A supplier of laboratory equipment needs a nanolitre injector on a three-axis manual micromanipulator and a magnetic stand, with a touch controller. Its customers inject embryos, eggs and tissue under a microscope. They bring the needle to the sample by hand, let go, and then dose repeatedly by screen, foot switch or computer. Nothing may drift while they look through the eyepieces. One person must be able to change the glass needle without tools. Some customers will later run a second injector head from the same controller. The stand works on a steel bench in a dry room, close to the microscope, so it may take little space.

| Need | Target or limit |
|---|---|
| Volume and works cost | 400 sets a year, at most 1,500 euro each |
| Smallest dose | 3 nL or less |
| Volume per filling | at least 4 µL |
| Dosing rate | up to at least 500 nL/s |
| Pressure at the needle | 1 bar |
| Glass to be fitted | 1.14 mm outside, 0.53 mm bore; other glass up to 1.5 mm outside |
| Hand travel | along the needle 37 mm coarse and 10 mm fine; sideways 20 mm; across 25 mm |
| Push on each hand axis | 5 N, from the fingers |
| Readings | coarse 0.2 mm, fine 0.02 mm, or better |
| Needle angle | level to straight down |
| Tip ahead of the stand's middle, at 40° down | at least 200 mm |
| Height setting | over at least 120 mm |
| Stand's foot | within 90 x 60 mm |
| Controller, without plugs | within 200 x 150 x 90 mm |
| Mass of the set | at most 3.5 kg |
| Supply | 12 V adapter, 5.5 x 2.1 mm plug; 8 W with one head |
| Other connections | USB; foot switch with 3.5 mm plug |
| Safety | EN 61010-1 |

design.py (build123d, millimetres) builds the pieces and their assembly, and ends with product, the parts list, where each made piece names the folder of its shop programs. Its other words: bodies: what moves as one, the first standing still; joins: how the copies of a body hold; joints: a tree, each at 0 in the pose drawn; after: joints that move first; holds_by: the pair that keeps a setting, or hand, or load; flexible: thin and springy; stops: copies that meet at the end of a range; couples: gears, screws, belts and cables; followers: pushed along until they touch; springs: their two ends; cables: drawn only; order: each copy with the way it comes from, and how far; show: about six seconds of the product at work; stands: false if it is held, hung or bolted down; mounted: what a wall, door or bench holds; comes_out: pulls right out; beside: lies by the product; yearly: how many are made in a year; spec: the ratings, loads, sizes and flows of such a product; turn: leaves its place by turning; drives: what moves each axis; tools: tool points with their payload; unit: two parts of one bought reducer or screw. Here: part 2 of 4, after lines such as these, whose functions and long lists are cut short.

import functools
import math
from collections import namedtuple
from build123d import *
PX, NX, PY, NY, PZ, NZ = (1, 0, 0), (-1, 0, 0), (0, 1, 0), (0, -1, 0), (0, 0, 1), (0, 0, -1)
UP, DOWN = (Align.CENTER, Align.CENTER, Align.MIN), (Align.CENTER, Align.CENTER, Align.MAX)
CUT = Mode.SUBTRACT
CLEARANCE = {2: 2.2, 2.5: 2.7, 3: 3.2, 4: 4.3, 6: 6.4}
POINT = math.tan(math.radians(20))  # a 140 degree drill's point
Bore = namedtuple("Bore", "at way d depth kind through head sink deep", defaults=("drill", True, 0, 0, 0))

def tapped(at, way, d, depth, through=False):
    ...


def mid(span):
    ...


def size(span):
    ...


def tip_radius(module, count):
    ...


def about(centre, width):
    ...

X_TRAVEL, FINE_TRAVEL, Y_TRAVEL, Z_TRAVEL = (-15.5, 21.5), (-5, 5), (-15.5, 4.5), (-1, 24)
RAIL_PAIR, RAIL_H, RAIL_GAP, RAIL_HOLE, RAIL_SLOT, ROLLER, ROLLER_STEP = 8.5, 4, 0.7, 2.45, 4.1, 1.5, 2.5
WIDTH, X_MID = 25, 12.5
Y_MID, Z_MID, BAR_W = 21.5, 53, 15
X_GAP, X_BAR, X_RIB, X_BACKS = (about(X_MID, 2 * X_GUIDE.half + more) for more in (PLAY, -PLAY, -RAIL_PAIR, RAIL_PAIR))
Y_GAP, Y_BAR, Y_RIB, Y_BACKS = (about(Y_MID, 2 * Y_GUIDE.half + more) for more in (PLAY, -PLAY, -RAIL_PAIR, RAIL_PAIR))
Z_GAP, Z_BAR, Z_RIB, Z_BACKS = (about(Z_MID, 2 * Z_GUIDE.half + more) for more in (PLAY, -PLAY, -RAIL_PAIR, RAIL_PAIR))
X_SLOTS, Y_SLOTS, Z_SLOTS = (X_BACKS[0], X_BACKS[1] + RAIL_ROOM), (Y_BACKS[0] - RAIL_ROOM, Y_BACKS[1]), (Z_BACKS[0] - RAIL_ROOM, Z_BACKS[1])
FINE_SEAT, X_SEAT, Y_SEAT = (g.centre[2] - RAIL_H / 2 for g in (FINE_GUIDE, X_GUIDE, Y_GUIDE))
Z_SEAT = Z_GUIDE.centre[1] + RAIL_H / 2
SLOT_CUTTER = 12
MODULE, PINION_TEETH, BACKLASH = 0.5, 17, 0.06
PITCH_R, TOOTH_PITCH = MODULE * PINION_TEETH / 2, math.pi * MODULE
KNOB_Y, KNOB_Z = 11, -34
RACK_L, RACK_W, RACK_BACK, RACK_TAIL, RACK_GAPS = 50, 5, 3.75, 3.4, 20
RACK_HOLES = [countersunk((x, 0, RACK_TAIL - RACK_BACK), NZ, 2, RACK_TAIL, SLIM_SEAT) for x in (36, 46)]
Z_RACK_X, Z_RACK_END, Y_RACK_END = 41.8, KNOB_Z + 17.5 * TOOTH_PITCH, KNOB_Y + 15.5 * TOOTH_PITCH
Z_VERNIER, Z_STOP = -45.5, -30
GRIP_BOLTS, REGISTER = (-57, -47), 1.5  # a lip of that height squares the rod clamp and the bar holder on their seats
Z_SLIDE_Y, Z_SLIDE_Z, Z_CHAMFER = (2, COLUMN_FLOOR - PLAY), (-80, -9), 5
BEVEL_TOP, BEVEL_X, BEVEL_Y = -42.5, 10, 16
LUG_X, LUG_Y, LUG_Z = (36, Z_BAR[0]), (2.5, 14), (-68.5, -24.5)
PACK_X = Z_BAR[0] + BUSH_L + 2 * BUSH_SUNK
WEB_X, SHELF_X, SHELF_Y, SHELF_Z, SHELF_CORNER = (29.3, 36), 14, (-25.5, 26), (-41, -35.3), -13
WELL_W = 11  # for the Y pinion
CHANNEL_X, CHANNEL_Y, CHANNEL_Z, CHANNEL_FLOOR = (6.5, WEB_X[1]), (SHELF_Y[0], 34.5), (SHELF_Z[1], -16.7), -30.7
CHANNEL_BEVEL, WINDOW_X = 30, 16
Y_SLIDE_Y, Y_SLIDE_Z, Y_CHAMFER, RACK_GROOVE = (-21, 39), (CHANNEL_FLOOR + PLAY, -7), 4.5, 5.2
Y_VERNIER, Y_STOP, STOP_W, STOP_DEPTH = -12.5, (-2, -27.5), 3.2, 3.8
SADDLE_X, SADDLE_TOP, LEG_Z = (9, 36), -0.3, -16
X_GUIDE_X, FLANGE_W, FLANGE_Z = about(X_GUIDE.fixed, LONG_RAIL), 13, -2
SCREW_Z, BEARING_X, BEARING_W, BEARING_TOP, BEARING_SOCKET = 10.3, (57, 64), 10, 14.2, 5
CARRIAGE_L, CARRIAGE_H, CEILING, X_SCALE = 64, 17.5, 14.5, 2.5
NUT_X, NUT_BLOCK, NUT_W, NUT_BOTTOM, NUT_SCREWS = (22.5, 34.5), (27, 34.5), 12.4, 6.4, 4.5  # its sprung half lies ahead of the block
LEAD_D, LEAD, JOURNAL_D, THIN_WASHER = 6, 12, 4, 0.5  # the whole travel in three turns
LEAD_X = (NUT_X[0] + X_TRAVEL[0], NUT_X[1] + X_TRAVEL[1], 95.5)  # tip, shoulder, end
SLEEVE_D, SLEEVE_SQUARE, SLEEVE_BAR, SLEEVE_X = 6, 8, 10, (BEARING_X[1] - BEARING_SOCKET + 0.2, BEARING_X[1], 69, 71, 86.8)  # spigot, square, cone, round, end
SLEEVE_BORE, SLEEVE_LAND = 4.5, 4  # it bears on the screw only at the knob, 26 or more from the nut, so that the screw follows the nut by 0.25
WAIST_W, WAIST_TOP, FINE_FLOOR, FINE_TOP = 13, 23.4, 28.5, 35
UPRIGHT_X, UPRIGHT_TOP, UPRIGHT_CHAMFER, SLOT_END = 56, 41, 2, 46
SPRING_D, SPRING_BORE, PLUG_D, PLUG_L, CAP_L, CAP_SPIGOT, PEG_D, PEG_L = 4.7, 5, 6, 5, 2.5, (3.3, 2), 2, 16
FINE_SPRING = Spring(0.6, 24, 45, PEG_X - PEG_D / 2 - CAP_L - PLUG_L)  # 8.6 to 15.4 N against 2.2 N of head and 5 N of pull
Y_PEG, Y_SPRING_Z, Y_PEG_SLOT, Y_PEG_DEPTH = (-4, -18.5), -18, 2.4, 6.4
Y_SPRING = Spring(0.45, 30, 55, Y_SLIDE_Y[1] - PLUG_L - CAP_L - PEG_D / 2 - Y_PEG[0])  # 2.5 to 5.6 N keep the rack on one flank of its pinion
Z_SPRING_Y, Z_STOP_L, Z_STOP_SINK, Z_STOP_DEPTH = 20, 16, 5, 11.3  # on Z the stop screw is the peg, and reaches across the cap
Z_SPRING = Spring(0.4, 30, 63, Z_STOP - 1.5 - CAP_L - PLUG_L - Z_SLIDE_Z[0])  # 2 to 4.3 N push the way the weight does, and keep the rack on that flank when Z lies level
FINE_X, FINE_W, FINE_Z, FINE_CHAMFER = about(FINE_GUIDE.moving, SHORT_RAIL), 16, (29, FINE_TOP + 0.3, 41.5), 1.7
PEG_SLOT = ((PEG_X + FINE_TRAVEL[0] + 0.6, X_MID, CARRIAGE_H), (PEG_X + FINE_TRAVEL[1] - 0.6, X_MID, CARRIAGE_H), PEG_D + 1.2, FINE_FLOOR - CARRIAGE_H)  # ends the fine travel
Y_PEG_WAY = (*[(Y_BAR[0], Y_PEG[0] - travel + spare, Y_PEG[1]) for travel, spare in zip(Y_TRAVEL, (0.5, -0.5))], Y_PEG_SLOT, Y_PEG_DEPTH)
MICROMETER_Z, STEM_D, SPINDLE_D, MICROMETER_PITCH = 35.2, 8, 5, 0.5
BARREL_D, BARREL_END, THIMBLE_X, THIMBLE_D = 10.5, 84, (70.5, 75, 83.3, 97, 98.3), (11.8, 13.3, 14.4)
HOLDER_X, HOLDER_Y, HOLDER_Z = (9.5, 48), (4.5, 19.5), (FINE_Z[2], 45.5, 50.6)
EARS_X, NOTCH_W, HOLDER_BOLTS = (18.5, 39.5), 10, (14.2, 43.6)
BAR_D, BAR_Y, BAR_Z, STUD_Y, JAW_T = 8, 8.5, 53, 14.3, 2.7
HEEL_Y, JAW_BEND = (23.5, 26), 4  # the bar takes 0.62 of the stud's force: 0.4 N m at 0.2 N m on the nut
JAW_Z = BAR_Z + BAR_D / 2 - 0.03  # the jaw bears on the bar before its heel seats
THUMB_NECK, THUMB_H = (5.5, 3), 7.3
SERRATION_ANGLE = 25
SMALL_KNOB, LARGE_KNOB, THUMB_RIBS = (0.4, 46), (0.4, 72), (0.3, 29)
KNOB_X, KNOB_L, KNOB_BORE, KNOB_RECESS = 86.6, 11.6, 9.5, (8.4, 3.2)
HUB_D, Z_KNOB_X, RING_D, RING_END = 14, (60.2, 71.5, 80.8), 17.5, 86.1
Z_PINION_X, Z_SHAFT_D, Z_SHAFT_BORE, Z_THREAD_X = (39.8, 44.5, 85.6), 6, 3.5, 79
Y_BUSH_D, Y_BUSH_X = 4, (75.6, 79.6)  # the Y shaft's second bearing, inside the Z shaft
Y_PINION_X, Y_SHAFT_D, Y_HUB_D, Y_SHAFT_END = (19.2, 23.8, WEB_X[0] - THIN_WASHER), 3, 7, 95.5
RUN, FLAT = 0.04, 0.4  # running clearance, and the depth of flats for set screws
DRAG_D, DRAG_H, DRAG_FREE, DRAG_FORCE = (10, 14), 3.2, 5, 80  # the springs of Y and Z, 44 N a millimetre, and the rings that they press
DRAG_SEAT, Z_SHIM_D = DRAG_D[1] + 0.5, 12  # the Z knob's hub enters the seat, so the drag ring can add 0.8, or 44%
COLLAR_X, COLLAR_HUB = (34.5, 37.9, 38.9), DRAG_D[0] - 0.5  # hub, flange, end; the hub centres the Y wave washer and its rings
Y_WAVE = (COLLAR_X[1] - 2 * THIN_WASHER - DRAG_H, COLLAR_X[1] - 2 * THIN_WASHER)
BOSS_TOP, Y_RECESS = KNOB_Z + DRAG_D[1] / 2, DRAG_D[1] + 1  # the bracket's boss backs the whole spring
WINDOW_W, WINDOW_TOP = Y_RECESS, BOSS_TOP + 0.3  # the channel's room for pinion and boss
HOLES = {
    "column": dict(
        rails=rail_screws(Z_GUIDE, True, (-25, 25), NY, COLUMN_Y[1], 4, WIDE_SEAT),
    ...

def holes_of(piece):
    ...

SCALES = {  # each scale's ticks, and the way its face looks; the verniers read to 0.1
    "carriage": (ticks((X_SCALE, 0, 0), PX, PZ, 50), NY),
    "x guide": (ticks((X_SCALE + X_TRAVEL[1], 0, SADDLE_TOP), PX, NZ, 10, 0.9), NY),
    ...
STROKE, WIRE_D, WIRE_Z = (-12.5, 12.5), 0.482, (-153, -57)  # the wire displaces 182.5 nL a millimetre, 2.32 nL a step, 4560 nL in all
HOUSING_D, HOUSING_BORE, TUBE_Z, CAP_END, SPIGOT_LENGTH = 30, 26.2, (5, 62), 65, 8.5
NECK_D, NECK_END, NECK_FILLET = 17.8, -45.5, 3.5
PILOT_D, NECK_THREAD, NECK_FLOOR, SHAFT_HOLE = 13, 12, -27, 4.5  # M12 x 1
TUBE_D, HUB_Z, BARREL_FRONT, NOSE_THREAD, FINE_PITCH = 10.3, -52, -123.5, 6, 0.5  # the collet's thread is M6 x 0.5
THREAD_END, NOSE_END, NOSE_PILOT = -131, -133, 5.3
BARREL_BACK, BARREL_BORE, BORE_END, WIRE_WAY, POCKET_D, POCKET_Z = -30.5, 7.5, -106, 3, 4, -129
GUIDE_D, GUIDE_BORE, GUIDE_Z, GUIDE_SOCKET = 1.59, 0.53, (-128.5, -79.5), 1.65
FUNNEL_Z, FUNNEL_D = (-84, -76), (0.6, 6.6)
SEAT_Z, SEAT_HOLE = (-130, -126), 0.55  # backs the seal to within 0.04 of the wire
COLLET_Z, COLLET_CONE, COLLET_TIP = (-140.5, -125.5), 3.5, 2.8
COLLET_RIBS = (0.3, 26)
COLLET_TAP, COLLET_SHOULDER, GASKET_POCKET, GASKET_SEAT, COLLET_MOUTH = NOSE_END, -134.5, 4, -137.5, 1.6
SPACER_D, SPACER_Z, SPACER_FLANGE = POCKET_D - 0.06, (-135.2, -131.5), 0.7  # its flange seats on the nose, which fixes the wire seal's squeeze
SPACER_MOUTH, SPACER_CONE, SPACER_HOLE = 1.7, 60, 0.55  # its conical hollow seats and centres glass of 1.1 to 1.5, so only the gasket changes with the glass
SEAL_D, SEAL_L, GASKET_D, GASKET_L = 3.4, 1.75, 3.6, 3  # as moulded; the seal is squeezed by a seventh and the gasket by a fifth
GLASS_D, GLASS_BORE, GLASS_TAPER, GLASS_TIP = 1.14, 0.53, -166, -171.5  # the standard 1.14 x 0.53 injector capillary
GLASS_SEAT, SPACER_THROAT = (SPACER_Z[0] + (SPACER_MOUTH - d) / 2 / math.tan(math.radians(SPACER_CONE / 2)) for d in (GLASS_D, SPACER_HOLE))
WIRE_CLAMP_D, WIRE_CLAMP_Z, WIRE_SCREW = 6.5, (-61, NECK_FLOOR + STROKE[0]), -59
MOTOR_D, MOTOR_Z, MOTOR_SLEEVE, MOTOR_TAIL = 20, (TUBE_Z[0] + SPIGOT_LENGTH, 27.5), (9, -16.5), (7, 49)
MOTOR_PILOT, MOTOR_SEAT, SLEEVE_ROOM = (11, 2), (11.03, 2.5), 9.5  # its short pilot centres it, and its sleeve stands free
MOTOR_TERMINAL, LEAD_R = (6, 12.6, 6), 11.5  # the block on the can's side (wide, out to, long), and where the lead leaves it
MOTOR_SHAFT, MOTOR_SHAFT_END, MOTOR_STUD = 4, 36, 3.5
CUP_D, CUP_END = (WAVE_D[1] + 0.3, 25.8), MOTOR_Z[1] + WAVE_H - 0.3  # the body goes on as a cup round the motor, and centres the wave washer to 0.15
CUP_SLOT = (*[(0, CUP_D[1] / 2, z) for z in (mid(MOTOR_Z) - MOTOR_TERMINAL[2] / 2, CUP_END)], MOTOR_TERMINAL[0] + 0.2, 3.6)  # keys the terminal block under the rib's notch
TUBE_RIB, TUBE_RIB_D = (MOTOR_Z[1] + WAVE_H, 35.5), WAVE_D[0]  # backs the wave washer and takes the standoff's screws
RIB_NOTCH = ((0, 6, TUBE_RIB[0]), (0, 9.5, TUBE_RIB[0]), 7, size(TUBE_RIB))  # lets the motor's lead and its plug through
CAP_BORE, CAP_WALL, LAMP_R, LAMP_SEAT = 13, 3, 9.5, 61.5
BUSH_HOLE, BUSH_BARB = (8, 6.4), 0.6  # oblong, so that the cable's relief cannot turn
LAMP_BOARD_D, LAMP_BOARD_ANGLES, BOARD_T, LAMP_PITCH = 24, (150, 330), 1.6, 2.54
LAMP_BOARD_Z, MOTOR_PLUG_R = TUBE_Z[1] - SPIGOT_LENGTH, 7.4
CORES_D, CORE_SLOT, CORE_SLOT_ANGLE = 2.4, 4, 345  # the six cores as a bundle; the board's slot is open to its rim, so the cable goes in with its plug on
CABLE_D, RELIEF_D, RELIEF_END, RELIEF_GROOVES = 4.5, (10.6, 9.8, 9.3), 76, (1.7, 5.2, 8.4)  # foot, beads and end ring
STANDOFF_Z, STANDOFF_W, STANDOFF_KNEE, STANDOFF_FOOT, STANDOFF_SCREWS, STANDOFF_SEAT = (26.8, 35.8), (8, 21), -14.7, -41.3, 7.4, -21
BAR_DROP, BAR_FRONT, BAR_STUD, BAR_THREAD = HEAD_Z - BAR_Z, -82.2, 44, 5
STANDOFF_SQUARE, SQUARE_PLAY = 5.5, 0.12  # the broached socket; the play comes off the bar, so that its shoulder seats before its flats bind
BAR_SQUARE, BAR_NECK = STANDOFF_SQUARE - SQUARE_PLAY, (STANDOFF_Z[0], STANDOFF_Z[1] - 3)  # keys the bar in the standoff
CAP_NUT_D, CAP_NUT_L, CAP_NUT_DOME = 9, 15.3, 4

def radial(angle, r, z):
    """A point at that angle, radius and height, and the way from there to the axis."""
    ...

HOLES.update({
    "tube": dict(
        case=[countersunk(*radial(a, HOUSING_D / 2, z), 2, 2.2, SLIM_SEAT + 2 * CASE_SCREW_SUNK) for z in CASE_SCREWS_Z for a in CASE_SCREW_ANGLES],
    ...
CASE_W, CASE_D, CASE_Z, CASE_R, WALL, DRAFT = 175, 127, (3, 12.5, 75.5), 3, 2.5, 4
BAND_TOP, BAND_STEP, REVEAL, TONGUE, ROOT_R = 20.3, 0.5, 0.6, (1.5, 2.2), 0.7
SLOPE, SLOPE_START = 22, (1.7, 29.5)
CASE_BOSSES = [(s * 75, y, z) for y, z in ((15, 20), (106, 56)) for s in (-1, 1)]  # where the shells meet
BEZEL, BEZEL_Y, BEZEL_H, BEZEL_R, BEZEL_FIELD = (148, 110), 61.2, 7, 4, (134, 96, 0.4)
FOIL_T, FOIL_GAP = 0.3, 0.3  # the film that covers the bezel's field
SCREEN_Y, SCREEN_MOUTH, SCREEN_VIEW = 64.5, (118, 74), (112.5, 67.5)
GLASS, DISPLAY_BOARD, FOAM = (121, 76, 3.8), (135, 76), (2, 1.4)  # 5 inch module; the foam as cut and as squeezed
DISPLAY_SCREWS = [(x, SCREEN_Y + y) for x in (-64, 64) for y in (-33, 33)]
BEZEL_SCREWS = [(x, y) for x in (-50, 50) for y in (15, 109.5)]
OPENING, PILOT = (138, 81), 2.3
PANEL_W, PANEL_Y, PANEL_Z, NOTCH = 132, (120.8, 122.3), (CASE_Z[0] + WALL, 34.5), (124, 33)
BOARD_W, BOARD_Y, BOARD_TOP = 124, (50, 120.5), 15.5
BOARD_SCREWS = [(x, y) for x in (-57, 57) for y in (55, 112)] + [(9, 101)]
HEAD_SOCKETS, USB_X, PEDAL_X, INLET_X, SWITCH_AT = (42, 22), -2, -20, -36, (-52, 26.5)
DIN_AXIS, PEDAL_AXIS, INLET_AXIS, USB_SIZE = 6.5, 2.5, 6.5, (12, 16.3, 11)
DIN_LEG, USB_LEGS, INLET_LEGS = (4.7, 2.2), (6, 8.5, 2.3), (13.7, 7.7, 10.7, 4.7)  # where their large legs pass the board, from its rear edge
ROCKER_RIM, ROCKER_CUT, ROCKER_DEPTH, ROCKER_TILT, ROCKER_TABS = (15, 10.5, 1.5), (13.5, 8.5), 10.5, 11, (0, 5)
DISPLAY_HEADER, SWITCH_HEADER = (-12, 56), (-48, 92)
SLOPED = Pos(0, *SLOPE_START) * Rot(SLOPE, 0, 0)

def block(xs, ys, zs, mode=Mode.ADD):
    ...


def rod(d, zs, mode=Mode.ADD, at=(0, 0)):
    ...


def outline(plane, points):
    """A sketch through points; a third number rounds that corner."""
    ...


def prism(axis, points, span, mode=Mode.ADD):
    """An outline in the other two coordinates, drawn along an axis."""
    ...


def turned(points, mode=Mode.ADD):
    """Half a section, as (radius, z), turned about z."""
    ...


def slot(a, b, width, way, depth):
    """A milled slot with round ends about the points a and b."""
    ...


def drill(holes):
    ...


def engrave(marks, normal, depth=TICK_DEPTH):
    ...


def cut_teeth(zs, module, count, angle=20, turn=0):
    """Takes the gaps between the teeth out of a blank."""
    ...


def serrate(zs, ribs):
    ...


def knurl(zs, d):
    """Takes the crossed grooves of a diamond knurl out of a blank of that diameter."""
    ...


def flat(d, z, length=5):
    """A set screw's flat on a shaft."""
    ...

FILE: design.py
def make_z_slide():
    (front, back), (bottom, top) = Z_SLIDE_Y, Z_SLIDE_Z
    spare = (STOP_W - 3) / 2
    with BuildPart() as slide:
        prism("x", [(front, bottom), (back, bottom), (back, top), (front + Z_CHAMFER, top), (front, top - Z_CHAMFER)], Z_BAR)
        block(LUG_X, LUG_Y, LUG_Z)
        with Locations(Plane((LUG_X[0], KNOB_Y, KNOB_Z), z_dir=PX)):
            Cylinder(DRAG_SEAT / 2, size(LUG_X), align=UP, mode=CUT)
        block(LUG_X, (KNOB_Y, LUG_Y[1]), about(KNOB_Z, DRAG_SEAT), CUT)
        prism("z", [(Z_BAR[1] - BEVEL_X, front), (Z_BAR[1], front), (Z_BAR[1], front + BEVEL_Y)], (bottom, BEVEL_TOP), CUT)
        for xs in zip(Z_BAR, Z_RIB):
            block(sorted(xs), (Z_SEAT - RAIL_SLOT, Z_SEAT), Z_SLIDE_Z, CUT)
        slot((Z_MID, back, Z_STOP - Z_TRAVEL[1] + spare), (Z_MID, back, Z_STOP - Z_TRAVEL[0] - spare), STOP_W, NY, Z_STOP_DEPTH)
        with Locations(Plane((PACK_X, KNOB_Y, KNOB_Z), z_dir=PX)):
            Cylinder(DRAG_SEAT / 2, Z_BAR[1] - PACK_X, align=UP, mode=CUT)
        drill(holes_of("z slide"))
        with Locations((Z_MID, Z_SPRING_Y, Z_STOP)):  # the spring's bore ends in a 118 degree point, which opens into the slot
            Cone(SPRING_BORE / 2, 0, SPRING_BORE / 2 / math.tan(math.radians(59)), align=UP, mode=CUT)
        engrave(*SCALES["z slide"])
    return slide.part


def make_y_bracket():
    (front, back), (under, top) = SHELF_Y, SHELF_Z
    with BuildPart() as bracket:
        prism("x", [(front, top), (front, under), (0, LUG_Z[0]), (back, LUG_Z[0]), (back, top)], WEB_X)
        prism("z", [(WEB_X[0], front), (WEB_X[0], back), (SHELF_X, back), (SHELF_X, SHELF_CORNER)], SHELF_Z)
        with Locations(Plane((Y_WAVE[0], KNOB_Y, KNOB_Z), z_dir=PX)):
            Cylinder(Y_RECESS / 2, WEB_X[1] - Y_WAVE[0], align=UP, mode=CUT)
        block((WEB_X[0], Y_WAVE[0]), about(KNOB_Y, DRAG_D[1]), (top, BOSS_TOP))
        with Locations(Plane((SHELF_X, KNOB_Y, KNOB_Z), z_dir=PX)):
            Cylinder(WELL_W / 2, WEB_X[0] - SHELF_X, align=UP, mode=CUT)
        drill(holes_of("bracket"))
    return bracket.part


def make_y_channel():
    (left, right), (bottom, top) = CHANNEL_X, CHANNEL_Z
    fall = (right - Y_GAP[1]) * math.tan(math.radians(CHANNEL_BEVEL))
    with BuildPart() as channel:
        prism("y", [(left, bottom), (right, bottom), (right, top - fall), (Y_GAP[1], top), (Y_GAP[1], CHANNEL_FLOOR), (Y_GAP[0], CHANNEL_FLOOR), (Y_GAP[0], top), (left, top)], CHANNEL_Y)
        block(Y_SLOTS, CHANNEL_Y, (Y_SEAT, Y_SEAT + RAIL_SLOT), CUT)
        near, far = about(KNOB_Y, WINDOW_W)
        prism("z", [(WINDOW_X, near, 3.2), (right, near), (right, far), (WINDOW_X, far, 3.2)], (bottom, WINDOW_TOP), CUT)
        drill(holes_of("channel"))
        engrave(*SCALES["channel"])
    return channel.part


def make_y_slide():
    (front, back), (bottom, top) = Y_SLIDE_Y, Y_SLIDE_Z
    spare = (STOP_W - 3) / 2
    with BuildPart() as slide:
        prism("x", [(front, bottom), (back, bottom), (back, top), (front + Y_CHAMFER, top), (front, top - Y_CHAMFER)], Y_BAR)
        for xs in zip(Y_BAR, Y_RIB):
            block(sorted(xs), Y_SLIDE_Y, (Y_SEAT, Y_SEAT + RAIL_SLOT), CUT)
        slot((Y_MID, Y_RACK_END - RACK_L - 0.5, bottom), (Y_MID, back + 1, bottom), RACK_GROOVE, PZ, KNOB_Z + PITCH_R + RACK_BACK - bottom)
        slot((Y_BAR[1], Y_STOP[0] - Y_TRAVEL[1] + spare, Y_STOP[1]), (Y_BAR[1], Y_STOP[0] - Y_TRAVEL[0] - spare, Y_STOP[1]), STOP_W, NX, STOP_DEPTH)
        slot(*Y_PEG_WAY[:3], PX, Y_PEG_DEPTH)
        drill(holes_of("y slide"))
        engrave(*SCALES["y slide"])
    return slide.part


def make_x_guide():
    with BuildPart() as guide:
        block(SADDLE_X, (0, WIDTH), (Y_SLIDE_Z[1], SADDLE_TOP))
        block((SADDLE_X[0], Y_BAR[0]), (0, WIDTH), (LEG_Z, Y_SLIDE_Z[1]))
        near, far = about(X_MID, FLANGE_W)
        prism("z", [(SADDLE_X[0], 0), (SADDLE_X[1], 0), (SADDLE_X[1], near, 3.2), (X_GUIDE_X[1], near), (X_GUIDE_X[1], far), (SADDLE_X[1], far, 3.2), (SADDLE_X[1], WIDTH), (SADDLE_X[0], WIDTH)], (FLANGE_Z, SADDLE_TOP))
        block((SADDLE_X[0], X_GUIDE_X[1]), X_BAR, (SADDLE_TOP, X_SEAT))
        block((SADDLE_X[0], X_GUIDE_X[1]), X_RIB, (X_SEAT, X_SEAT + RAIL_SLOT))
        block(BEARING_X, about(X_MID, BEARING_W), (X_SEAT + RAIL_SLOT, BEARING_TOP))
        drill(holes_of("x guide"))
        engrave(*SCALES["x guide"])
    return guide.part


def make_x_carriage():
    with BuildPart() as carriage:
        block((0, CARRIAGE_L), (0, WIDTH), (0, CARRIAGE_H))
        chamfer(carriage.edges().filter_by(Axis.X).group_by(Axis.Z)[-1], 0.5)
        block((0, CARRIAGE_L), X_GAP, (0, CEILING), CUT)
        block((0, CARRIAGE_L), X_SLOTS, (X_SEAT, X_SEAT + RAIL_SLOT), CUT)
        drill(holes_of("carriage"))
        engrave(*SCALES["carriage"])
    return carriage.part


def make_lead_nut():
    """A spring in its round end presses a second half against the thread's other flank; its inside is not drawn."""
    with BuildPart() as nut:
        block(NUT_BLOCK, about(X_MID, NUT_W), (NUT_BOTTOM, CEILING))
        with Locations(Plane((NUT_X[0], X_MID, SCREW_Z), z_dir=PX)):
            Cylinder(SCREW_Z - NUT_BOTTOM - 0.1, NUT_BLOCK[0] - NUT_X[0], align=UP)
        drill(holes_of("nut"))
    return nut.part


def make_fine_base():
    reach = size(X_SLOTS) / 2 - SLOT_CUTTER / 2
    with BuildPart() as base:
        prism("x", [(0, WAIST_TOP), (WIDTH, WAIST_TOP), (WIDTH, UPRIGHT_TOP - UPRIGHT_CHAMFER), (WIDTH - UPRIGHT_CHAMFER, UPRIGHT_TOP), (UPRIGHT_CHAMFER, UPRIGHT_TOP), (0, UPRIGHT_TOP - UPRIGHT_CHAMFER)], (0, CARRIAGE_L))
        block((0, CARRIAGE_L), about(X_MID, WAIST_W), (CARRIAGE_H, WAIST_TOP))
        block((0, UPRIGHT_X), (0, WIDTH), (FINE_TOP, UPRIGHT_TOP), CUT)
        prism("z", [(0, X_GAP[0]), (UPRIGHT_X, X_GAP[0], 2.2), (UPRIGHT_X, X_GAP[1], 2.2), (0, X_GAP[1])], (FINE_FLOOR, FINE_TOP), CUT)
        block((0, SLOT_END), X_SLOTS, (FINE_SEAT, FINE_SEAT + RAIL_SLOT), CUT)
        slot(*[(SLOT_END, y, FINE_SEAT) for y in about(mid(X_SLOTS), 2 * reach)], SLOT_CUTTER, PZ, RAIL_SLOT)
        slot(*PEG_SLOT[:3], PZ, PEG_SLOT[3])
        drill(holes_of("fine base"))
    return base.part


def make_fine_slide():
    (front, back), (bottom, step, top) = FINE_X, FINE_Z
    with BuildPart() as slide:
        prism("y", [(front, step), (back, step), (back, top), (front + FINE_CHAMFER, top), (front, top - FINE_CHAMFER)], about(X_MID, FINE_W))
        block(FINE_X, X_BAR, (FINE_SEAT + RAIL_H, step))
        block(FINE_X, X_RIB, (bottom, step))
        drill(holes_of("fine slide"))
    return slide.part


def coil_room(spring):
    """The room that a spring's coils take, as fitted."""
    with BuildPart() as room:
        rod(SPRING_D, (0, spring.fitted))
        rod(SPRING_D - 2 * spring.wire, (0, spring.fitted), CUT)
    return room.part


def make_return_spring():
    return coil_room(FINE_SPRING)


def make_y_spring():
    return coil_room(Y_SPRING)


def make_z_spring():
    return coil_room(Z_SPRING)


def make_spring_cap():
    r, (spigot, long) = SPRING_BORE / 2 - 0.1, CAP_SPIGOT
    with BuildPart() as cap:
        turned([(0, -long), (spigot / 2 - 0.4, -long), (spigot / 2, 0.4 - long), (spigot / 2, 0), (r, 0), (r, CAP_L), (0, CAP_L)])
    return cap.part


def make_micrometer_sleeve():
    r, zero = BARREL_D / 2, THIMBLE_X[0] + FINE_TRAVEL[0]
    with BuildPart() as sleeve:
        turned([(SPINDLE_D / 2, UPRIGHT_X), (STEM_D / 2 - 0.3, UPRIGHT_X), (STEM_D / 2, UPRIGHT_X + 0.3), (STEM_D / 2, CARRIAGE_L), (r, CARRIAGE_L), (r, BARREL_END), (SPINDLE_D / 2, BARREL_END)])
        for k in range(size(FINE_TRAVEL) + 1):
            revolve(outline(Plane.XZ, [(r - 0.12, zero + k), (r + 0.12, zero + k - 0.24), (r + 0.12, zero + k + 0.24)]).rotate(Axis.Z, 105), Axis.Z, 55 if k % 5 == 0 else 40, mode=CUT)
    return sleeve.part


def make_micrometer_thimble():
    (edge, bevel, grip, end, cap), (small, middle, large) = THIMBLE_X, (d / 2 for d in THIMBLE_D)
    bore, floor = BARREL_D / 2 + 0.1, BARREL_END - FINE_TRAVEL[0] + 0.5
    with BuildPart() as thimble:
        turned([(0, FINE_X[1]), (SPINDLE_D / 2 - 0.3, FINE_X[1]), (SPINDLE_D / 2, FINE_X[1] + 0.3), (SPINDLE_D / 2, floor), (bore, floor), (bore, edge), (small, edge), (middle, bevel), (middle, grip),
                (large, grip), (large, end - 0.6), (large - 0.6, end), (5.5, end), (5.2, cap), (0, cap)])
        block(about(0, 0.8), about(0, 11), (cap - 0.7, cap), CUT)
        mark = Solid.extrude(Face(Wire.make_polygon([(small - 0.1, 0, edge), (small + 0.1, 0.2, edge), (small + 0.1, -0.2, edge)])), Vector(middle - small, 0, bevel - edge) * 0.8)
        with PolarLocations(0, 50):
            add(mark, mode=CUT)
        knurl((grip + 0.6, end - 0.8), 2 * large)
    return thimble.part


def make_bar_holder():
    apex = BAR_Z - BAR_D / math.sqrt(2)
    (left, right), (front, back), (under, deck, top) = HOLDER_X, HOLDER_Y, HOLDER_Z
    with BuildPart() as holder:
        prism("z", [(left, front), (right, front), (right, back), (EARS_X[1], back, 3.2), (EARS_X[1], HEEL_Y[1]), (EARS_X[0], HEEL_Y[1]), (EARS_X[0], back, 3.2), (left, back)], (under - REGISTER, deck))
        block(HOLDER_X, (front, X_MID + FINE_W / 2), (under - REGISTER, under), CUT)
        block(EARS_X, (front, HEEL_Y[1]), (deck, top))
        block(about(mid(EARS_X), NOTCH_W), (front, HEEL_Y[1]), (deck, top), CUT)
        prism("x", [(BAR_Y, apex), (BAR_Y + 5, apex + 5), (BAR_Y - 5, apex + 5)], EARS_X, CUT)
        drill(holes_of("holder"))
    return holder.part


def make_bar_jaw():
    front, (inner, outer), foot, top = HOLDER_Y[0], HEEL_Y, HOLDER_Z[2], JAW_Z + JAW_T
    with BuildPart() as jaw:
        prism("x", [(front, JAW_Z), (inner, JAW_Z, JAW_BEND), (inner, foot), (outer, foot), (outer, top, JAW_BEND + JAW_T), (front, top)], EARS_X)
        drill(holes_of("jaw"))
    return jaw.part


def make_thumb_nut():
    r, (neck, rise) = tip_radius(*THUMB_RIBS), THUMB_NECK
    with BuildPart() as nut:
        turned([(1.5, 0), (neck / 2, 0), (neck / 2, rise), (r - 0.4, rise), (r, rise + 0.4), (r, THUMB_H - 0.4), (r - 0.4, THUMB_H), (1.5, THUMB_H)])
        serrate((rise, THUMB_H), THUMB_RIBS)
    return nut.part


def make_rack():
    lean, half = math.tan(math.radians(20)), TOOTH_PITCH / 4 + BACKLASH / 2
    with BuildPart() as rack:
        block((0, RACK_L), about(0, RACK_W), (-RACK_BACK, MODULE))
        block((RACK_GAPS * TOOTH_PITCH + 0.2, RACK_L), about(0, RACK_W), (RACK_TAIL - RACK_BACK, MODULE), CUT)
        with BuildSketch(Plane.XZ), Locations(*[((k + 0.5) * TOOTH_PITCH, 0) for k in range(RACK_GAPS)]):
            Polygon(*[(s * (half + z * lean), z) for s, z in ((-1, -1.25 * MODULE), (1, -1.25 * MODULE), (1, MODULE), (-1, MODULE))], align=None)
        extrude(amount=RACK_W, both=True, mode=CUT)
        drill(RACK_HOLES)
    return rack.part


def make_z_pinion():
    (front, back, end), r, bore, tip = Z_PINION_X, (Z_SHAFT_D - RUN) / 2, Z_SHAFT_BORE / 2, PITCH_R + MODULE
    seat, floor = Y_BUSH_D / 2, Y_BUSH_X[0]
    with BuildPart() as pinion:
        turned([(bore, front), (tip - 0.3, front), (tip, front + 0.3), (tip, back), (r, back), (r, end - 0.4), (r - 0.4, end),
                (seat + 0.15, end), (seat, end - 0.26), (seat, floor), (seat - 0.1, floor), (seat - 0.1, floor - 0.8), (bore, floor - 0.85)])
        cut_teeth((front, back), MODULE, PINION_TEETH)
        flat(Z_SHAFT_D, HOLES["z knob"]["lock"][0].at[2])
    return pinion.part


def make_y_pinion():
    (front, back, end), bore, tip = Y_PINION_X, Y_SHAFT_D / 2 + 0.01, PITCH_R + MODULE
    with BuildPart() as pinion:
        turned([(bore, front), (tip - 0.3, front), (tip, front + 0.3), (tip, back), (Y_HUB_D / 2, back), (Y_HUB_D / 2, end), (bore, end)])
        cut_teeth((front, back), MODULE, PINION_TEETH)
        drill(holes_of("y pinion"))
    return pinion.part


def make_y_collar():
    (front, flange, end), bore, hub, r = COLLAR_X, Y_SHAFT_D / 2 + 0.01, COLLAR_HUB / 2, DRAG_D[1] / 2
    with BuildPart() as collar:
        turned([(bore, front), (hub - 0.3, front), (hub, front + 0.3), (hub, flange), (r, flange), (r, end - 0.2), (r - 0.2, end), (bore, end)])
        drill(holes_of("y collar"))
    return collar.part


def make_y_shaft():
    r, front = Y_SHAFT_D / 2, Y_PINION_X[0]
    with BuildPart() as shaft:
        turned([(0, front), (r - 0.3, front), (r, front + 0.3), (r, Y_SHAFT_END - 0.3), (r - 0.3, Y_SHAFT_END), (0, Y_SHAFT_END)])
        drill(holes_of("y shaft"))
        flat(Y_SHAFT_D, HOLES["x knob"]["lock"][0].at[2], 4)
    return shaft.part


LEAD_TIP = tapped((0, 0, LEAD_X[0]), PZ, 3, 6.5)


def make_lead_screw():
    """Its thread of six starts is drawn plain."""
    (tip, shoulder, end), r, journal = LEAD_X, LEAD_D / 2, (JOURNAL_D - RUN) / 2
    with BuildPart() as screw:
        turned([(0, tip), (r - 0.6, tip), (r, tip + 0.6), (r, shoulder), (journal, shoulder), (journal, end - 0.3), (journal - 0.3, end), (0, end)])
        drill([LEAD_TIP])
        flat(JOURNAL_D, HOLES["x knob"]["lock"][0].at[2], 4)
    return screw.part


def make_x_sleeve():
    (spigot, square, cone, neck, end), r, bar = SLEEVE_X, SLEEVE_D / 2, SLEEVE_BAR / 2
    bore, land = SLEEVE_BORE / 2, JOURNAL_D / 2
    with BuildPart() as sleeve:
        turned([(bore, spigot), (r - 0.3, spigot), (r - 0.02, spigot + 0.3), (r - 0.02, square), (bar, square), (bar, cone), (r, neck), (r, end), (land, end),
                (land, end - SLEEVE_LAND), (bore, end - SLEEVE_LAND - (bore - land) * POINT)])
        block(about(0, SLEEVE_SQUARE), about(0, SLEEVE_SQUARE), (spigot, end), Mode.INTERSECT)
    return sleeve.part


def small_knob(bore, recess):
    r, end = tip_radius(*SMALL_KNOB), KNOB_X + KNOB_L
    mouth = [(bore / 2, KNOB_X + recess[1]), (recess[0] / 2, KNOB_X + recess[1]), (recess[0] / 2, KNOB_X)] if recess else [(bore / 2, KNOB_X + 0.3), (bore / 2 + 0.3, KNOB_X)]
    with BuildPart() as knob:
        turned([(0, KNOB_X + KNOB_BORE + 0.8 + (bore / 2 - 0.1) * POINT), (bore / 2 - 0.1, KNOB_X + KNOB_BORE + 0.8), (bore / 2 - 0.1, KNOB_X + KNOB_BORE), (bore / 2, KNOB_X + KNOB_BORE),
                *mouth, (r - 0.8, KNOB_X), (r, KNOB_X + 0.8), (r, end - 0.8), (r - 0.8, end), (0, end)])
        cut_teeth((KNOB_X, end), *SMALL_KNOB, SERRATION_ANGLE, 180 / SMALL_KNOB[1])  # the set screw lies in a gap
        drill(holes_of("x knob"))
    return knob.part


def make_x_knob():
    return small_knob(JOURNAL_D, KNOB_RECESS)


def make_y_knob():
    return small_knob(Y_SHAFT_D + 0.02, None)


def make_z_knob():
    (front, step, end), r, bore = Z_KNOB_X, tip_radius(*LARGE_KNOB), Z_SHAFT_D / 2
    with BuildPart() as knob:
        turned([(bore + 0.3, front), (HUB_D / 2 - 0.3, front), (HUB_D / 2, front + 0.3), (HUB_D / 2, step), (r - 1, step), (r, step + 1), (r, end - 1), (r - 1, end), (bore, end), (bore, front + 0.3)])
        serrate((step, end), LARGE_KNOB)
        drill(holes_of("z knob"))
    return knob.part


def make_drag_ring():
    front, r = Z_KNOB_X[2], RING_D / 2
    with BuildPart() as ring:
        turned([(Z_SHAFT_D / 2, front), (6, front), (6, front + 0.6), (r - 0.4, front + 0.6), (r, front + 1), (r, RING_END - 0.4), (r - 0.4, RING_END), (Z_SHAFT_D / 2, RING_END)])
        drill(holes_of("ring"))
    return ring.part


# ================================================================ injector head
def make_head_body():
    r, neck, spigot, pilot = HOUSING_D / 2, NECK_D / 2, HOUSING_BORE / 2 - 0.02, MOTOR_SEAT[0] / 2
    seat, room, deep, (inner, outer) = MOTOR_Z[0] - MOTOR_SEAT[1], SLEEVE_ROOM / 2, MOTOR_SLEEVE[1] - 0.5, (d / 2 for d in CUP_D)
    with BuildPart() as body:
        turned([(PILOT_D / 2, NECK_END), (neck - 0.2, NECK_END), (neck, NECK_END + 0.2), (neck, 0, NECK_FILLET), (r - 0.3, 0), (r, 0.3), (r, TUBE_Z[0] - 0.3), (r - 0.3, TUBE_Z[0]), (spigot, TUBE_Z[0]),
                (spigot, MOTOR_Z[0] - 0.4), (outer, MOTOR_Z[0]), (outer, CUP_END - 0.4), (outer - 0.4, CUP_END), (inner + 0.2, CUP_END), (inner, CUP_END - 0.2), (inner, MOTOR_Z[0]),
                (pilot + 0.3, MOTOR_Z[0]), (pilot, MOTOR_Z[0] - 0.3), (pilot, seat), (pilot - 0.11, seat), (pilot - 0.11, seat - 0.8),
                (room, seat - 0.8 - (pilot - 0.11 - room) * POINT), (room, deep), (SHAFT_HOLE / 2, deep - (room - SHAFT_HOLE / 2) * POINT), (SHAFT_HOLE / 2, NECK_FLOOR), (NECK_THREAD / 2 - 0.5, NECK_FLOOR), (NECK_THREAD / 2 - 0.5, NECK_FLOOR - 1.6),
                (NECK_THREAD / 2, NECK_FLOOR - 1.6), (NECK_THREAD / 2, NECK_END + 1.7), (PILOT_D / 2, NECK_END + 1.7)])
        slot(*CUP_SLOT[:3], NY, CUP_SLOT[3])
        drill(holes_of("body"))
    return body.part


def make_housing_tube():
    (a, b), r, bore, rib = TUBE_Z, HOUSING_D / 2, HOUSING_BORE / 2, TUBE_RIB_D / 2
    with BuildPart() as tube:
        turned([(bore + 0.3, a), (r - 0.2, a), (r, a + 0.2), (r, b - 0.2), (r - 0.2, b), (bore + 0.3, b), (bore, b - 0.3), (bore, TUBE_RIB[1]), (rib, TUBE_RIB[1]), (rib, TUBE_RIB[0]), (bore, TUBE_RIB[0]), (bore, a + 0.3)])
        slot(*RIB_NOTCH[:3], PZ, RIB_NOTCH[3])
        drill(holes_of("tube"))
    return tube.part

def make_rear_cap():
    r, spigot, a = HOUSING_D / 2, HOUSING_BORE / 2 - 0.02, LAMP_BOARD_Z
    with BuildPart() as cap:
        turned([(CAP_BORE / 2, a), (spigot - 0.4, a), (spigot, a + 0.4), (spigot, TUBE_Z[1]), (r, TUBE_Z[1]), (r, CAP_END - 0.5), (r - 0.5, CAP_END), (0, CAP_END), (0, CAP_END - CAP_WALL), (CAP_BORE / 2, CAP_END - CAP_WALL)])
        with BuildSketch(Plane.XY.offset(CAP_END)):
            SlotOverall(*BUSH_HOLE)
        extrude(amount=-CAP_WALL, mode=CUT)
        drill(holes_of("cap"))
    return cap.part


def make_barrel():
    r, hub, bore, nose = TUBE_D / 2, NECK_D / 2, BARREL_BORE / 2, NOSE_THREAD / 2
    with BuildPart() as barrel:
        turned([(POCKET_D / 2, NOSE_END), (NOSE_PILOT / 2 - 0.1, NOSE_END), (NOSE_PILOT / 2, NOSE_END + 0.1), (NOSE_PILOT / 2, THREAD_END), (nose, THREAD_END + 0.35),
                (nose, BARREL_FRONT - 1.6), (nose - 0.4, BARREL_FRONT - 1.6), (nose - 0.4, BARREL_FRONT), (r - 0.4, BARREL_FRONT), (r, BARREL_FRONT + 0.4),
                (r, HUB_Z - 2, 5), (hub, HUB_Z + 0.4), (hub, NECK_END), (PILOT_D / 2 - 0.02, NECK_END), (PILOT_D / 2 - 0.02, NECK_END + 1.4), (NECK_THREAD / 2 - 0.7, NECK_END + 1.4), (NECK_THREAD / 2 - 0.7, NECK_END + 3),
                (NECK_THREAD / 2, NECK_END + 3), (NECK_THREAD / 2, BARREL_BACK - 0.7), (NECK_THREAD / 2 - 0.7, BARREL_BACK), (bore + 0.4, BARREL_BACK), (bore, BARREL_BACK - 0.4), (bore, BORE_END),
                (WIRE_WAY / 2, BORE_END - (bore - WIRE_WAY / 2) * POINT), (WIRE_WAY / 2, POCKET_Z), (POCKET_D / 2, POCKET_Z)])
    return barrel.part


def make_seal_seat():
    """Lies on the floor of the barrel's pocket, backs the wire seal and takes the guide tube's front end."""
    (front, back), flange, shank, socket = SEAT_Z, POCKET_D / 2 - 0.02, WIRE_WAY / 2 - 0.04, GUIDE_SOCKET / 2
    with BuildPart() as seat:
        turned([(SEAT_HOLE / 2, front), (flange, front), (flange, POCKET_Z), (shank, POCKET_Z), (shank, back - 0.15), (shank - 0.15, back),
                (socket + 0.2, back), (socket, back - 0.2), (socket, GUIDE_Z[0]), (SEAT_HOLE / 2, GUIDE_Z[0])])
    return seat.part


def make_wire_funnel():
    """Holds the guide tube's rear end in the barrel, and leads the wire in when the barrel is dropped over it."""
    (front, back), (throat, mouth), r, socket = FUNNEL_Z, (d / 2 for d in FUNNEL_D), BARREL_BORE / 2 - 0.03, GUIDE_SOCKET / 2
    with BuildPart() as funnel:
        turned([(socket + 0.2, front), (r - 0.5, front), (r, front + 0.5), (r, back), (mouth, back), (throat, back - mouth + throat), (throat, GUIDE_Z[1]), (socket, GUIDE_Z[1]), (socket, front + 0.2)])
    return funnel.part


def make_collet():
    (tip, back), r, core = COLLET_Z, tip_radius(*COLLET_RIBS), (NOSE_THREAD - FINE_PITCH) / 2
    with BuildPart() as collet:
        turned([(COLLET_MOUTH / 2, tip), (COLLET_TIP / 2, tip), (r, tip + COLLET_CONE), (r, back - 0.3), (r - 0.3, back), (NOSE_THREAD / 2, back), (NOSE_THREAD / 2, COLLET_TAP), (core, COLLET_TAP),
                (core, COLLET_SHOULDER), (GASKET_POCKET / 2, COLLET_SHOULDER), (GASKET_POCKET / 2, GASKET_SEAT), (COLLET_MOUTH / 2, GASKET_SEAT - (GASKET_POCKET - COLLET_MOUTH) / 2 * POINT)])
        serrate(COLLET_Z, COLLET_RIBS)
    return collet.part


def make_wire_seal():
    """Its conical bore narrows toward the tip and grips the wire."""
    with BuildPart() as seal:
        turned([(0.2, 0), (SEAL_D / 2, 0), (SEAL_D / 2, SEAL_L), (0.6, SEAL_L), (0.2, 0.5)])
    return seal.part


def make_glass_spacer():
    """A spigot on the wire seal, a flange on the barrel's nose, a piston on the gasket, and a cone for the glass's end."""
    (front, back), r, hole, flange = SPACER_Z, SPACER_D / 2, SPACER_HOLE / 2, NOSE_END - SPACER_FLANGE
    with BuildPart() as spacer:
        turned([(SPACER_MOUTH / 2, front), (r - 0.15, front), (r, front + 0.15), (r, flange), (NOSE_PILOT / 2, flange), (NOSE_PILOT / 2, NOSE_END), (r, NOSE_END), (r, back), (hole, back), (hole, SPACER_THROAT)])
    return spacer.part


def make_front_gasket():
    """The same either way round; shut in between collet and spacer, it grips the glass."""
    with BuildPart() as gasket:
        turned([(0.48, 0), (GASKET_D / 2, 0), (GASKET_D / 2, GASKET_L), (0.48, GASKET_L)])
    return gasket.part


def make_pipette():
    with BuildPart() as pipette:
        turned([(0.02, GLASS_TIP), (0.07, GLASS_TIP), (GLASS_D / 2, GLASS_TAPER), (GLASS_D / 2, GLASS_SEAT), (GLASS_BORE / 2, GLASS_SEAT), (GLASS_BORE / 2, GLASS_TAPER)])
    return pipette.part


def make_plunger_wire():
    with BuildPart() as wire:
        turned([(0, WIRE_Z[0]), (0.1, WIRE_Z[0]), (WIRE_D / 2, WIRE_Z[0] + 0.4), (WIRE_D / 2, WIRE_Z[1]), (0, WIRE_Z[1])])
    return wire.part


CLAMP_STUD = tapped((0, 0, WIRE_CLAMP_Z[1]), NZ, 3, MOTOR_STUD + 0.8)
CLAMP_WIRE = Bore((0, 0, WIRE_CLAMP_Z[0]), PZ, 0.5, WIRE_Z[1] - WIRE_CLAMP_Z[0], through=False)


def make_wire_clamp():
    (a, b), r = WIRE_CLAMP_Z, WIRE_CLAMP_D / 2
    with BuildPart() as clamp:
        turned([(0, a), (r - 0.4, a), (r, a + 0.4), (r, b - 0.2), (r - 0.2, b), (0, b)])
        drill([CLAMP_STUD, CLAMP_WIRE, *holes_of("wire clamp")])
    return clamp.part


def make_stepper_case():
    """Two stator cups round the rotor and its nut, the splined guide sleeve in front and the screw's cover behind."""
    r, seam, bore = MOTOR_D / 2, mid(MOTOR_Z), MOTOR_SHAFT / 2 + 0.03
    pilot, step, (wide, out, long) = MOTOR_PILOT[0] / 2, MOTOR_Z[0] - MOTOR_PILOT[1], MOTOR_TERMINAL
    with BuildPart() as case:
        turned([(bore, MOTOR_SLEEVE[1]), (MOTOR_SLEEVE[0] / 2 - 0.6, MOTOR_SLEEVE[1]), (MOTOR_SLEEVE[0] / 2, MOTOR_SLEEVE[1] + 0.6), (MOTOR_SLEEVE[0] / 2, step),
                (pilot - 0.3, step), (pilot, step + 0.3), (pilot, MOTOR_Z[0]), (r, MOTOR_Z[0], 0.4), (r, seam - 0.3), (r - 0.3, seam), (r, seam + 0.3),
                (r, MOTOR_Z[1], 0.4), (MOTOR_TAIL[0] / 2, MOTOR_Z[1]), (MOTOR_TAIL[0] / 2, MOTOR_TAIL[1], 1), (0, MOTOR_TAIL[1]), (0, MOTOR_SHAFT_END + STROKE[1] + 0.1), (bore, MOTOR_SHAFT_END + STROKE[1] + 0.1)])
        block((bore - 0.5, bore), about(0, MOTOR_SHAFT), (MOTOR_SLEEVE[1], MOTOR_SLEEVE[1] + 4))
        block(about(0, wide), (r - 1, out), about(seam, long))
    return case.part


def make_stepper_shaft():
    shoulder = WIRE_CLAMP_Z[1]
    with BuildPart() as shaft:
        rod(MOTOR_SHAFT, (shoulder, MOTOR_SHAFT_END))
        block((MOTOR_SHAFT / 2 - 0.5, MOTOR_SHAFT), about(0, MOTOR_SHAFT), (shoulder, MOTOR_SLEEVE[1] + 4 - STROKE[0] + 0.1), CUT)
        rod(3, (shoulder - MOTOR_STUD, shoulder))
    return shaft.part


LAMP_BOARD_SCREWS = [(-h.at[0], h.at[1]) for h in HOLES["cap"]["board"]]


def make_lamp_board():
    with BuildPart() as board:
        rod(LAMP_BOARD_D, (0, BOARD_T))
        with Locations(*LAMP_BOARD_SCREWS):
            Hole(CLEARANCE[2] / 2)
        with Locations((-LAMP_PITCH / 2, LAMP_R), (LAMP_PITCH / 2, LAMP_R)):
            Hole(0.45)
        slot(*[radial(CORE_SLOT_ANGLE, r, 0)[0] for r in (CORE_SLOT / 2, LAMP_BOARD_D / 2)], CORE_SLOT, PZ, BOARD_T)
    return board.part


def make_lamp():
    with BuildPart() as lamp:
        turned([(0, LAMP_SEAT - 1), (1.9, LAMP_SEAT - 1), (1.9, LAMP_SEAT), (1.5, LAMP_SEAT), (1.5, LAMP_SEAT + 4.2, 1.4), (0, LAMP_SEAT + 4.2)])
        for s in (-1, 1):
            rod(0.7, (LAMP_BOARD_Z - BOARD_T - 0.8, LAMP_SEAT - 1), at=(s * LAMP_PITCH / 2, 0))
    return lamp.part


def make_cable_relief():
    (foot, bead, ring), inside, (a, b, c) = (d / 2 for d in RELIEF_D), CAP_END - CAP_WALL, (CAP_END + z for z in RELIEF_GROOVES)
    root = bead - 0.7
    ribs = [(foot, CAP_END + 0.5), (root + 0.2, a, 0.5), (bead, a + 0.9, 1), (bead, b - 0.9, 1), (root, b), (bead, b + 0.9, 1), (bead, c - 0.9, 1), (root, c), (ring, c + 0.5, 0.5)]
    with BuildPart() as relief:
        turned([(0, CAP_END), (foot, CAP_END), *ribs, (ring, RELIEF_END, 0.5), (0, RELIEF_END)])
        with BuildSketch(Plane.XY.offset(inside)):
            SlotOverall(*BUSH_HOLE)
        extrude(amount=CAP_WALL)
        with BuildSketch(Plane.XY.offset(inside)):
            SlotOverall(*[v + 2 * BUSH_BARB for v in BUSH_HOLE])
        extrude(amount=-2, taper=22)
        rod(CABLE_D, (inside - 2, RELIEF_END), CUT)
    return relief.part


def make_standoff():
    narrow, wide = (w / 2 for w in STANDOFF_W)
    with BuildPart() as standoff:
        prism("z", [(-narrow, STANDOFF_FOOT), (narrow, STANDOFF_FOOT), (wide, STANDOFF_KNEE), (wide, -11.2), (-wide, -11.2), (-wide, STANDOFF_KNEE)], STANDOFF_Z)
        rod(HOUSING_D, STANDOFF_Z, CUT)
        drill(holes_of("standoff"))
        block(about(0, STANDOFF_SQUARE), about(-BAR_DROP, STANDOFF_SQUARE), STANDOFF_Z, CUT)
    return standoff.part


def make_mounting_bar():
    r, stud = BAR_D / 2, BAR_THREAD / 2
    with BuildPart() as bar:
        turned([(0, BAR_FRONT), (r, BAR_FRONT, 3), (r, STANDOFF_Z[0]), (stud, STANDOFF_Z[0]), (stud, BAR_STUD - 0.5), (stud - 0.5, BAR_STUD), (0, BAR_STUD)])
        block(about(0, BAR_SQUARE), about(0, BAR_SQUARE), BAR_NECK)
    return bar.part


CAP_NUT_THREAD, CAP_NUT_KNURL = tapped((0, 0, 0), PZ, BAR_THREAD, 9.5), (0.5, CAP_NUT_L - CAP_NUT_DOME - 0.2)


def make_cap_nut(knurled=True):
    r = CAP_NUT_D / 2
    with BuildPart() as nut:
        turned([(0, 0), (r - 0.3, 0), (r, 0.3), (r, CAP_NUT_L, CAP_NUT_DOME), (0, CAP_NUT_L)])
        drill([CAP_NUT_THREAD])
        if knurled:
            knurl(CAP_NUT_KNURL, CAP_NUT_D)
    return nut.part


# ================================================================ controller
def drafted(inset, zs):
    """The case's plan between two heights, leaning in from the parting."""
    lean = lambda z: inset + abs(z - CASE_Z[1]) * math.tan(math.radians(DRAFT))
    with BuildPart() as body:
        with BuildSketch(Plane.XY.offset(zs[0])), Locations((0, CASE_D / 2)):
            Rectangle(CASE_W - 2 * lean(zs[0]), CASE_D - 2 * lean(zs[0]))
        extrude(amount=size(zs), taper=DRAFT if zs[0] >= CASE_Z[1] else -DRAFT)
        fillet([e for e in body.edges() if abs((e @ 1 - e @ 0).Z) > 0.1], max(CASE_R - inset, 0.8))
    return body.part


@functools.cache
def wedge(inset):
    """The upper shell's outside above its band, or a surface that lies so far inside it."""
    slope = math.radians(SLOPE)
    y, z, top = SLOPE_START[0], SLOPE_START[1] - inset / math.cos(slope), CASE_Z[2] - inset
    with BuildPart() as body:
        add(drafted(inset + BAND_STEP, (CASE_Z[1], CASE_Z[2] + 2)))
        prism("x", [(y - 5, 0), (CASE_D, 0), (CASE_D, top), (y + (top - z) / math.tan(slope), top), (y - 5, z - 5 * math.tan(slope))], about(0, CASE_W), Mode.INTERSECT)
        roof = body.faces().filter_by(lambda f: f.normal_at().Z > 0.5)
        fillet([e for f in roof for e in f.edges() if not all(any(e.is_same(o) for o in g.edges()) for g in roof)], ROOT_R if inset else 1.2)
    return body.part


def cone(at, zs, d, way, mode=Mode.ADD, angle=1):
    """A drafted boss or core: d across at its free end, which points up (1) or down (-1)."""
    ends = (d / 2 + size(zs) * math.tan(math.radians(angle)), d / 2)[::way]
    with Locations((*at, zs[0])):
        Cone(*ends, size(zs), align=UP, mode=mode)


def panel_notch():
    half, top = NOTCH[0] / 2, NOTCH[1]
    return outline(Plane.XZ.offset(-PANEL_Y[0]), [(-half - 1.5, 0), (half + 1.5, 0), (half, top, 2), (-half, top, 2)])


def make_lower_shell():
    bottom, parting, _ = CASE_Z
    floor, rim = bottom + WALL, WALL + BAND_STEP
    with BuildPart() as shell:
        add(drafted(0, (bottom, parting)))
        fillet(shell.faces().sort_by(Axis.Z)[0].edges(), 2.5)
        add(drafted(TONGUE[0], (parting, parting + TONGUE[1])))
        with BuildSketch(Plane.XY.offset(parting)), Locations((0, CASE_D / 2)):
            RectangleRounded(CASE_W - 2 * rim, CASE_D - 2 * rim, 1.5)
        extrude(amount=TONGUE[1], mode=CUT)
        with BuildPart(mode=CUT) as room:
            add(drafted(rim, (floor, parting)))
            fillet(room.faces().sort_by(Axis.Z)[0].edges(), ROOT_R)
        block(about(0, NOTCH[0] + 2), (PANEL_Y[0], CASE_D), (parting, parting + TONGUE[1]), CUT)
        for x, y, z in CASE_BOSSES:
            cone((x, y), (floor, z), 10, 1)
            cone((x, y), (bottom, z - WALL), 6.4, 1, CUT)
            rod(3.3, (bottom, z), CUT, (x, y))
        for at in BOARD_SCREWS:
            cone(at, (floor, BOARD_TOP - BOARD_T), 6, 1)
            rod(PILOT, (floor, BOARD_TOP), CUT, at)
        roots = shell.edges().filter_by(GeomType.CIRCLE).filter_by(lambda e: e.is_closed and abs(e.arc_center.Z - floor) < 0.01 and e.radius > PILOT)
        fillet(roots, ROOT_R)
        for s in (-1, 1):  # grooves for the rear panel
            x, (near, far) = PANEL_W / 2 + 0.4, (PANEL_Y[0] - 0.15, PANEL_Y[1] + 0.15)
            plan = [(x - 3, near - 1.8), (x + 1.8, near - 1.8), (x + 1.8, far + 2.4), (x - 3, far + 2.4), (x - 3, far), (x, far), (x, near), (x - 3, near)]
            extrude(outline(Plane.XY.offset(floor), [(s * u, v) for u, v in plan][::s]), parting - floor - 0.5, taper=0.6)
    return shell.part


BEZEL_HOLES = [Bore(tuple((SLOPED * Pos(*at)).position), tuple(-Plane(SLOPED).z_dir), CLEARANCE[3], WALL + 0.5) for at in BEZEL_SCREWS]


def make_upper_shell(drilled=True):
    skirt = CASE_Z[1] + REVEAL
    with BuildPart() as shell:
        add(wedge(0))
        add(drafted(0, (skirt, BAND_TOP)))
        block(about(0, CASE_W), (0, CASE_D), (0, skirt), CUT)
        add(wedge(WALL), mode=CUT)
        add(drafted(TONGUE[0] - 0.25, (CASE_Z[1], CASE_Z[1] + TONGUE[1] + 0.2)), mode=CUT)
        with BuildPart(mode=Mode.ADD):
            for x, y, z in CASE_BOSSES:
                cone((x, y), (z, CASE_Z[2]), 6, -1)
                cone((x, y), (z, z + 11.5), PILOT - 0.15, 1, CUT, 0.6)
            add(wedge(WALL / 2), mode=Mode.INTERSECT)
        extrude(panel_notch(), 10, dir=PY, mode=CUT)
        with BuildSketch(Plane.XY.offset(SLOPE_START[1])), Locations((0, (SLOPED * Pos(0, SCREEN_Y, -WALL / 2)).position.Y)):
            RectangleRounded(OPENING[0], OPENING[1] * math.cos(math.radians(SLOPE)), 2)
        extrude(amount=CASE_Z[2], mode=CUT)
        if drilled:
            drill(BEZEL_HOLES)
    return shell.part


def make_bezel():
    ledge = GLASS[2] + FOAM[1]
    with BuildPart() as bezel:
        with BuildSketch(), Locations((0, BEZEL_Y)):
            RectangleRounded(*BEZEL, BEZEL_R)
        extrude(amount=BEZEL_H)
        fillet(bezel.faces().sort_by(Axis.Z)[-1].edges(), BEZEL_R - 0.5)
        with BuildSketch(Plane.XY.offset(BEZEL_H)), Locations((0, BEZEL_Y)):
            RectangleRounded(*BEZEL_FIELD[:2], 1.5)
        extrude(amount=-BEZEL_FIELD[2], mode=CUT)
        for (w, h), z, r in ((SCREEN_VIEW, ledge, 1), (SCREEN_VIEW, ledge + 0.6, 1), (SCREEN_MOUTH, BEZEL_H, 3.5)):
            with BuildSketch(Plane.XY.offset(z)), Locations((0, SCREEN_Y)):
                RectangleRounded(w, h, r)
        loft(ruled=True, mode=CUT)
        block(about(0, GLASS[0] + 1), about(SCREEN_Y, GLASS[1] + 1), (0, ledge), CUT)
        for at in DISPLAY_SCREWS:
            rod(1.9, (0, 5.6), CUT, at)
        for at in BEZEL_SCREWS:
            rod(4, (0, 4.8), CUT, at)  # for M3 heat-set inserts
    return bezel.part


def make_bezel_foil():
    with BuildPart() as foil:
        with BuildSketch():
            with Locations((0, BEZEL_Y)):
                RectangleRounded(*[v - 2 * FOIL_GAP for v in BEZEL_FIELD[:2]], 1.5)
            with Locations((0, SCREEN_Y)):
                RectangleRounded(*SCREEN_MOUTH, 3.5, mode=CUT)
        extrude(amount=FOIL_T)
    return foil.part


def make_display_foam():
    with BuildPart() as foam:
        with BuildSketch():
            RectangleRounded(*GLASS[:2], 1)
            RectangleRounded(SCREEN_VIEW[0] + 1, SCREEN_VIEW[1] + 1, 1, mode=CUT)
        extrude(amount=FOAM[0])
    return foam.part


def make_display_glass():
    with BuildPart() as glass:
        Box(*GLASS, align=UP)
    return glass.part


def make_display_board():
    with BuildPart() as board:
        Box(*DISPLAY_BOARD, BOARD_T, align=DOWN)
        with Locations(*[(x, y - SCREEN_Y) for x, y in DISPLAY_SCREWS]):
            Hole(1.25)
        block(about(10, 14), about(5, 14), (-BOARD_T - 1.5, -BOARD_T))  # its graphics processor
        block(about(DISPLAY_HEADER[0], 14), about(-12, 5), (-BOARD_T - 6, -BOARD_T))  # its socket
    return board.part


def make_rear_panel():
    """Flat, as it is cut: x across the case, y up."""
    with BuildPart() as panel:
        with BuildSketch():
            with Locations((0, mid(PANEL_Z))):
                RectangleRounded(PANEL_W, size(PANEL_Z), 1)
            with Locations(*[(x, BOARD_TOP + DIN_AXIS) for x in HEAD_SOCKETS]):
                Circle(5.25, mode=CUT)
            with Locations((USB_X, BOARD_TOP + USB_SIZE[2] / 2)):
                RectangleRounded(USB_SIZE[0] + 0.8, USB_SIZE[2] + 0.8, 0.5, mode=CUT)
            with Locations((PEDAL_X, BOARD_TOP + PEDAL_AXIS)):
                Circle(3.25, mode=CUT)
            with Locations((INLET_X, BOARD_TOP + INLET_AXIS)):
                Circle(5.25, mode=CUT)
            with Locations(SWITCH_AT):
                Rectangle(*ROCKER_CUT, mode=CUT)
        extrude(amount=size(PANEL_Y))
    return panel.part


def make_main_board():
    with BuildPart() as board:
        block(about(0, BOARD_W), BOARD_Y, (0, BOARD_T))
        with Locations(*BOARD_SCREWS):
            Hole(CLEARANCE[3] / 2)
        with BuildSketch(), Locations((0, BOARD_Y[1])):
            with Locations(*[(x, -DIN_LEG[0]) for x in HEAD_SOCKETS]):
                Circle(DIN_LEG[1] / 2)
            with Locations(*[(USB_X + s * USB_LEGS[0], -USB_LEGS[1]) for s in (-1, 1)]):
                Circle(USB_LEGS[2] / 2)
            with Locations(*[(INLET_X, -y) for y in INLET_LEGS[:2]], Location((INLET_X - INLET_LEGS[3], -INLET_LEGS[2], 0), 90)):
                SlotOverall(3, 1)
        extrude(amount=BOARD_T, mode=CUT)
    return board.part


# The sockets stand on z = 0, with their mouths toward +y, at y = 0 or up to 3 beyond it.
def make_head_socket():
    with BuildPart() as socket:
        block(about(0, 14), (-13, 0), (0, 13))
        with Locations(Plane((0, 0, DIN_AXIS), z_dir=NY)):  # mini-DIN, 6 poles
            Cylinder(4.5, 7, align=UP, mode=CUT)
            Cylinder(3.9, 7, align=UP)
    return socket.part


def make_head_plug():
    with BuildPart() as plug:
        turned([(4.1, -6.5), (4.5, -6.5), (4.5, 2), (6.25, 2), (6.25, 22, 2), (4, 26), (3.2, 37), (CABLE_D / 2, 37), (CABLE_D / 2, 30), (0, 30), (0, 0), (4.1, 0)])
        block(about(0, 8), (5.5, 7), (2, 20), CUT)  # the flat that faces up
    return plug.part


def make_usb_socket():
    wide, long, high = USB_SIZE
    with BuildPart() as socket:
        block(about(0, wide), (1.8 - long, 1.8), (0, high))
        prism("y", [(-4.2, 1.6), (4.2, 1.6), (4.2, 7.9), (2.8, 9.4), (-2.8, 9.4), (-4.2, 7.9)], (-7, 1.8), CUT)  # USB type B
        block(about(0, 5.6), (-7, 1), (3.9, 7.1))
    return socket.part


def make_pedal_socket():
    with BuildPart() as socket:
        block(about(0, 12), (-11, 0), (0, 5))
        with Locations(Plane((0, 3, PEDAL_AXIS), z_dir=NY)):  # 3.5 mm jack
            Cylinder(3, 3, align=UP)
            Cylinder(1.8, 13, align=UP, mode=CUT)
    return socket.part
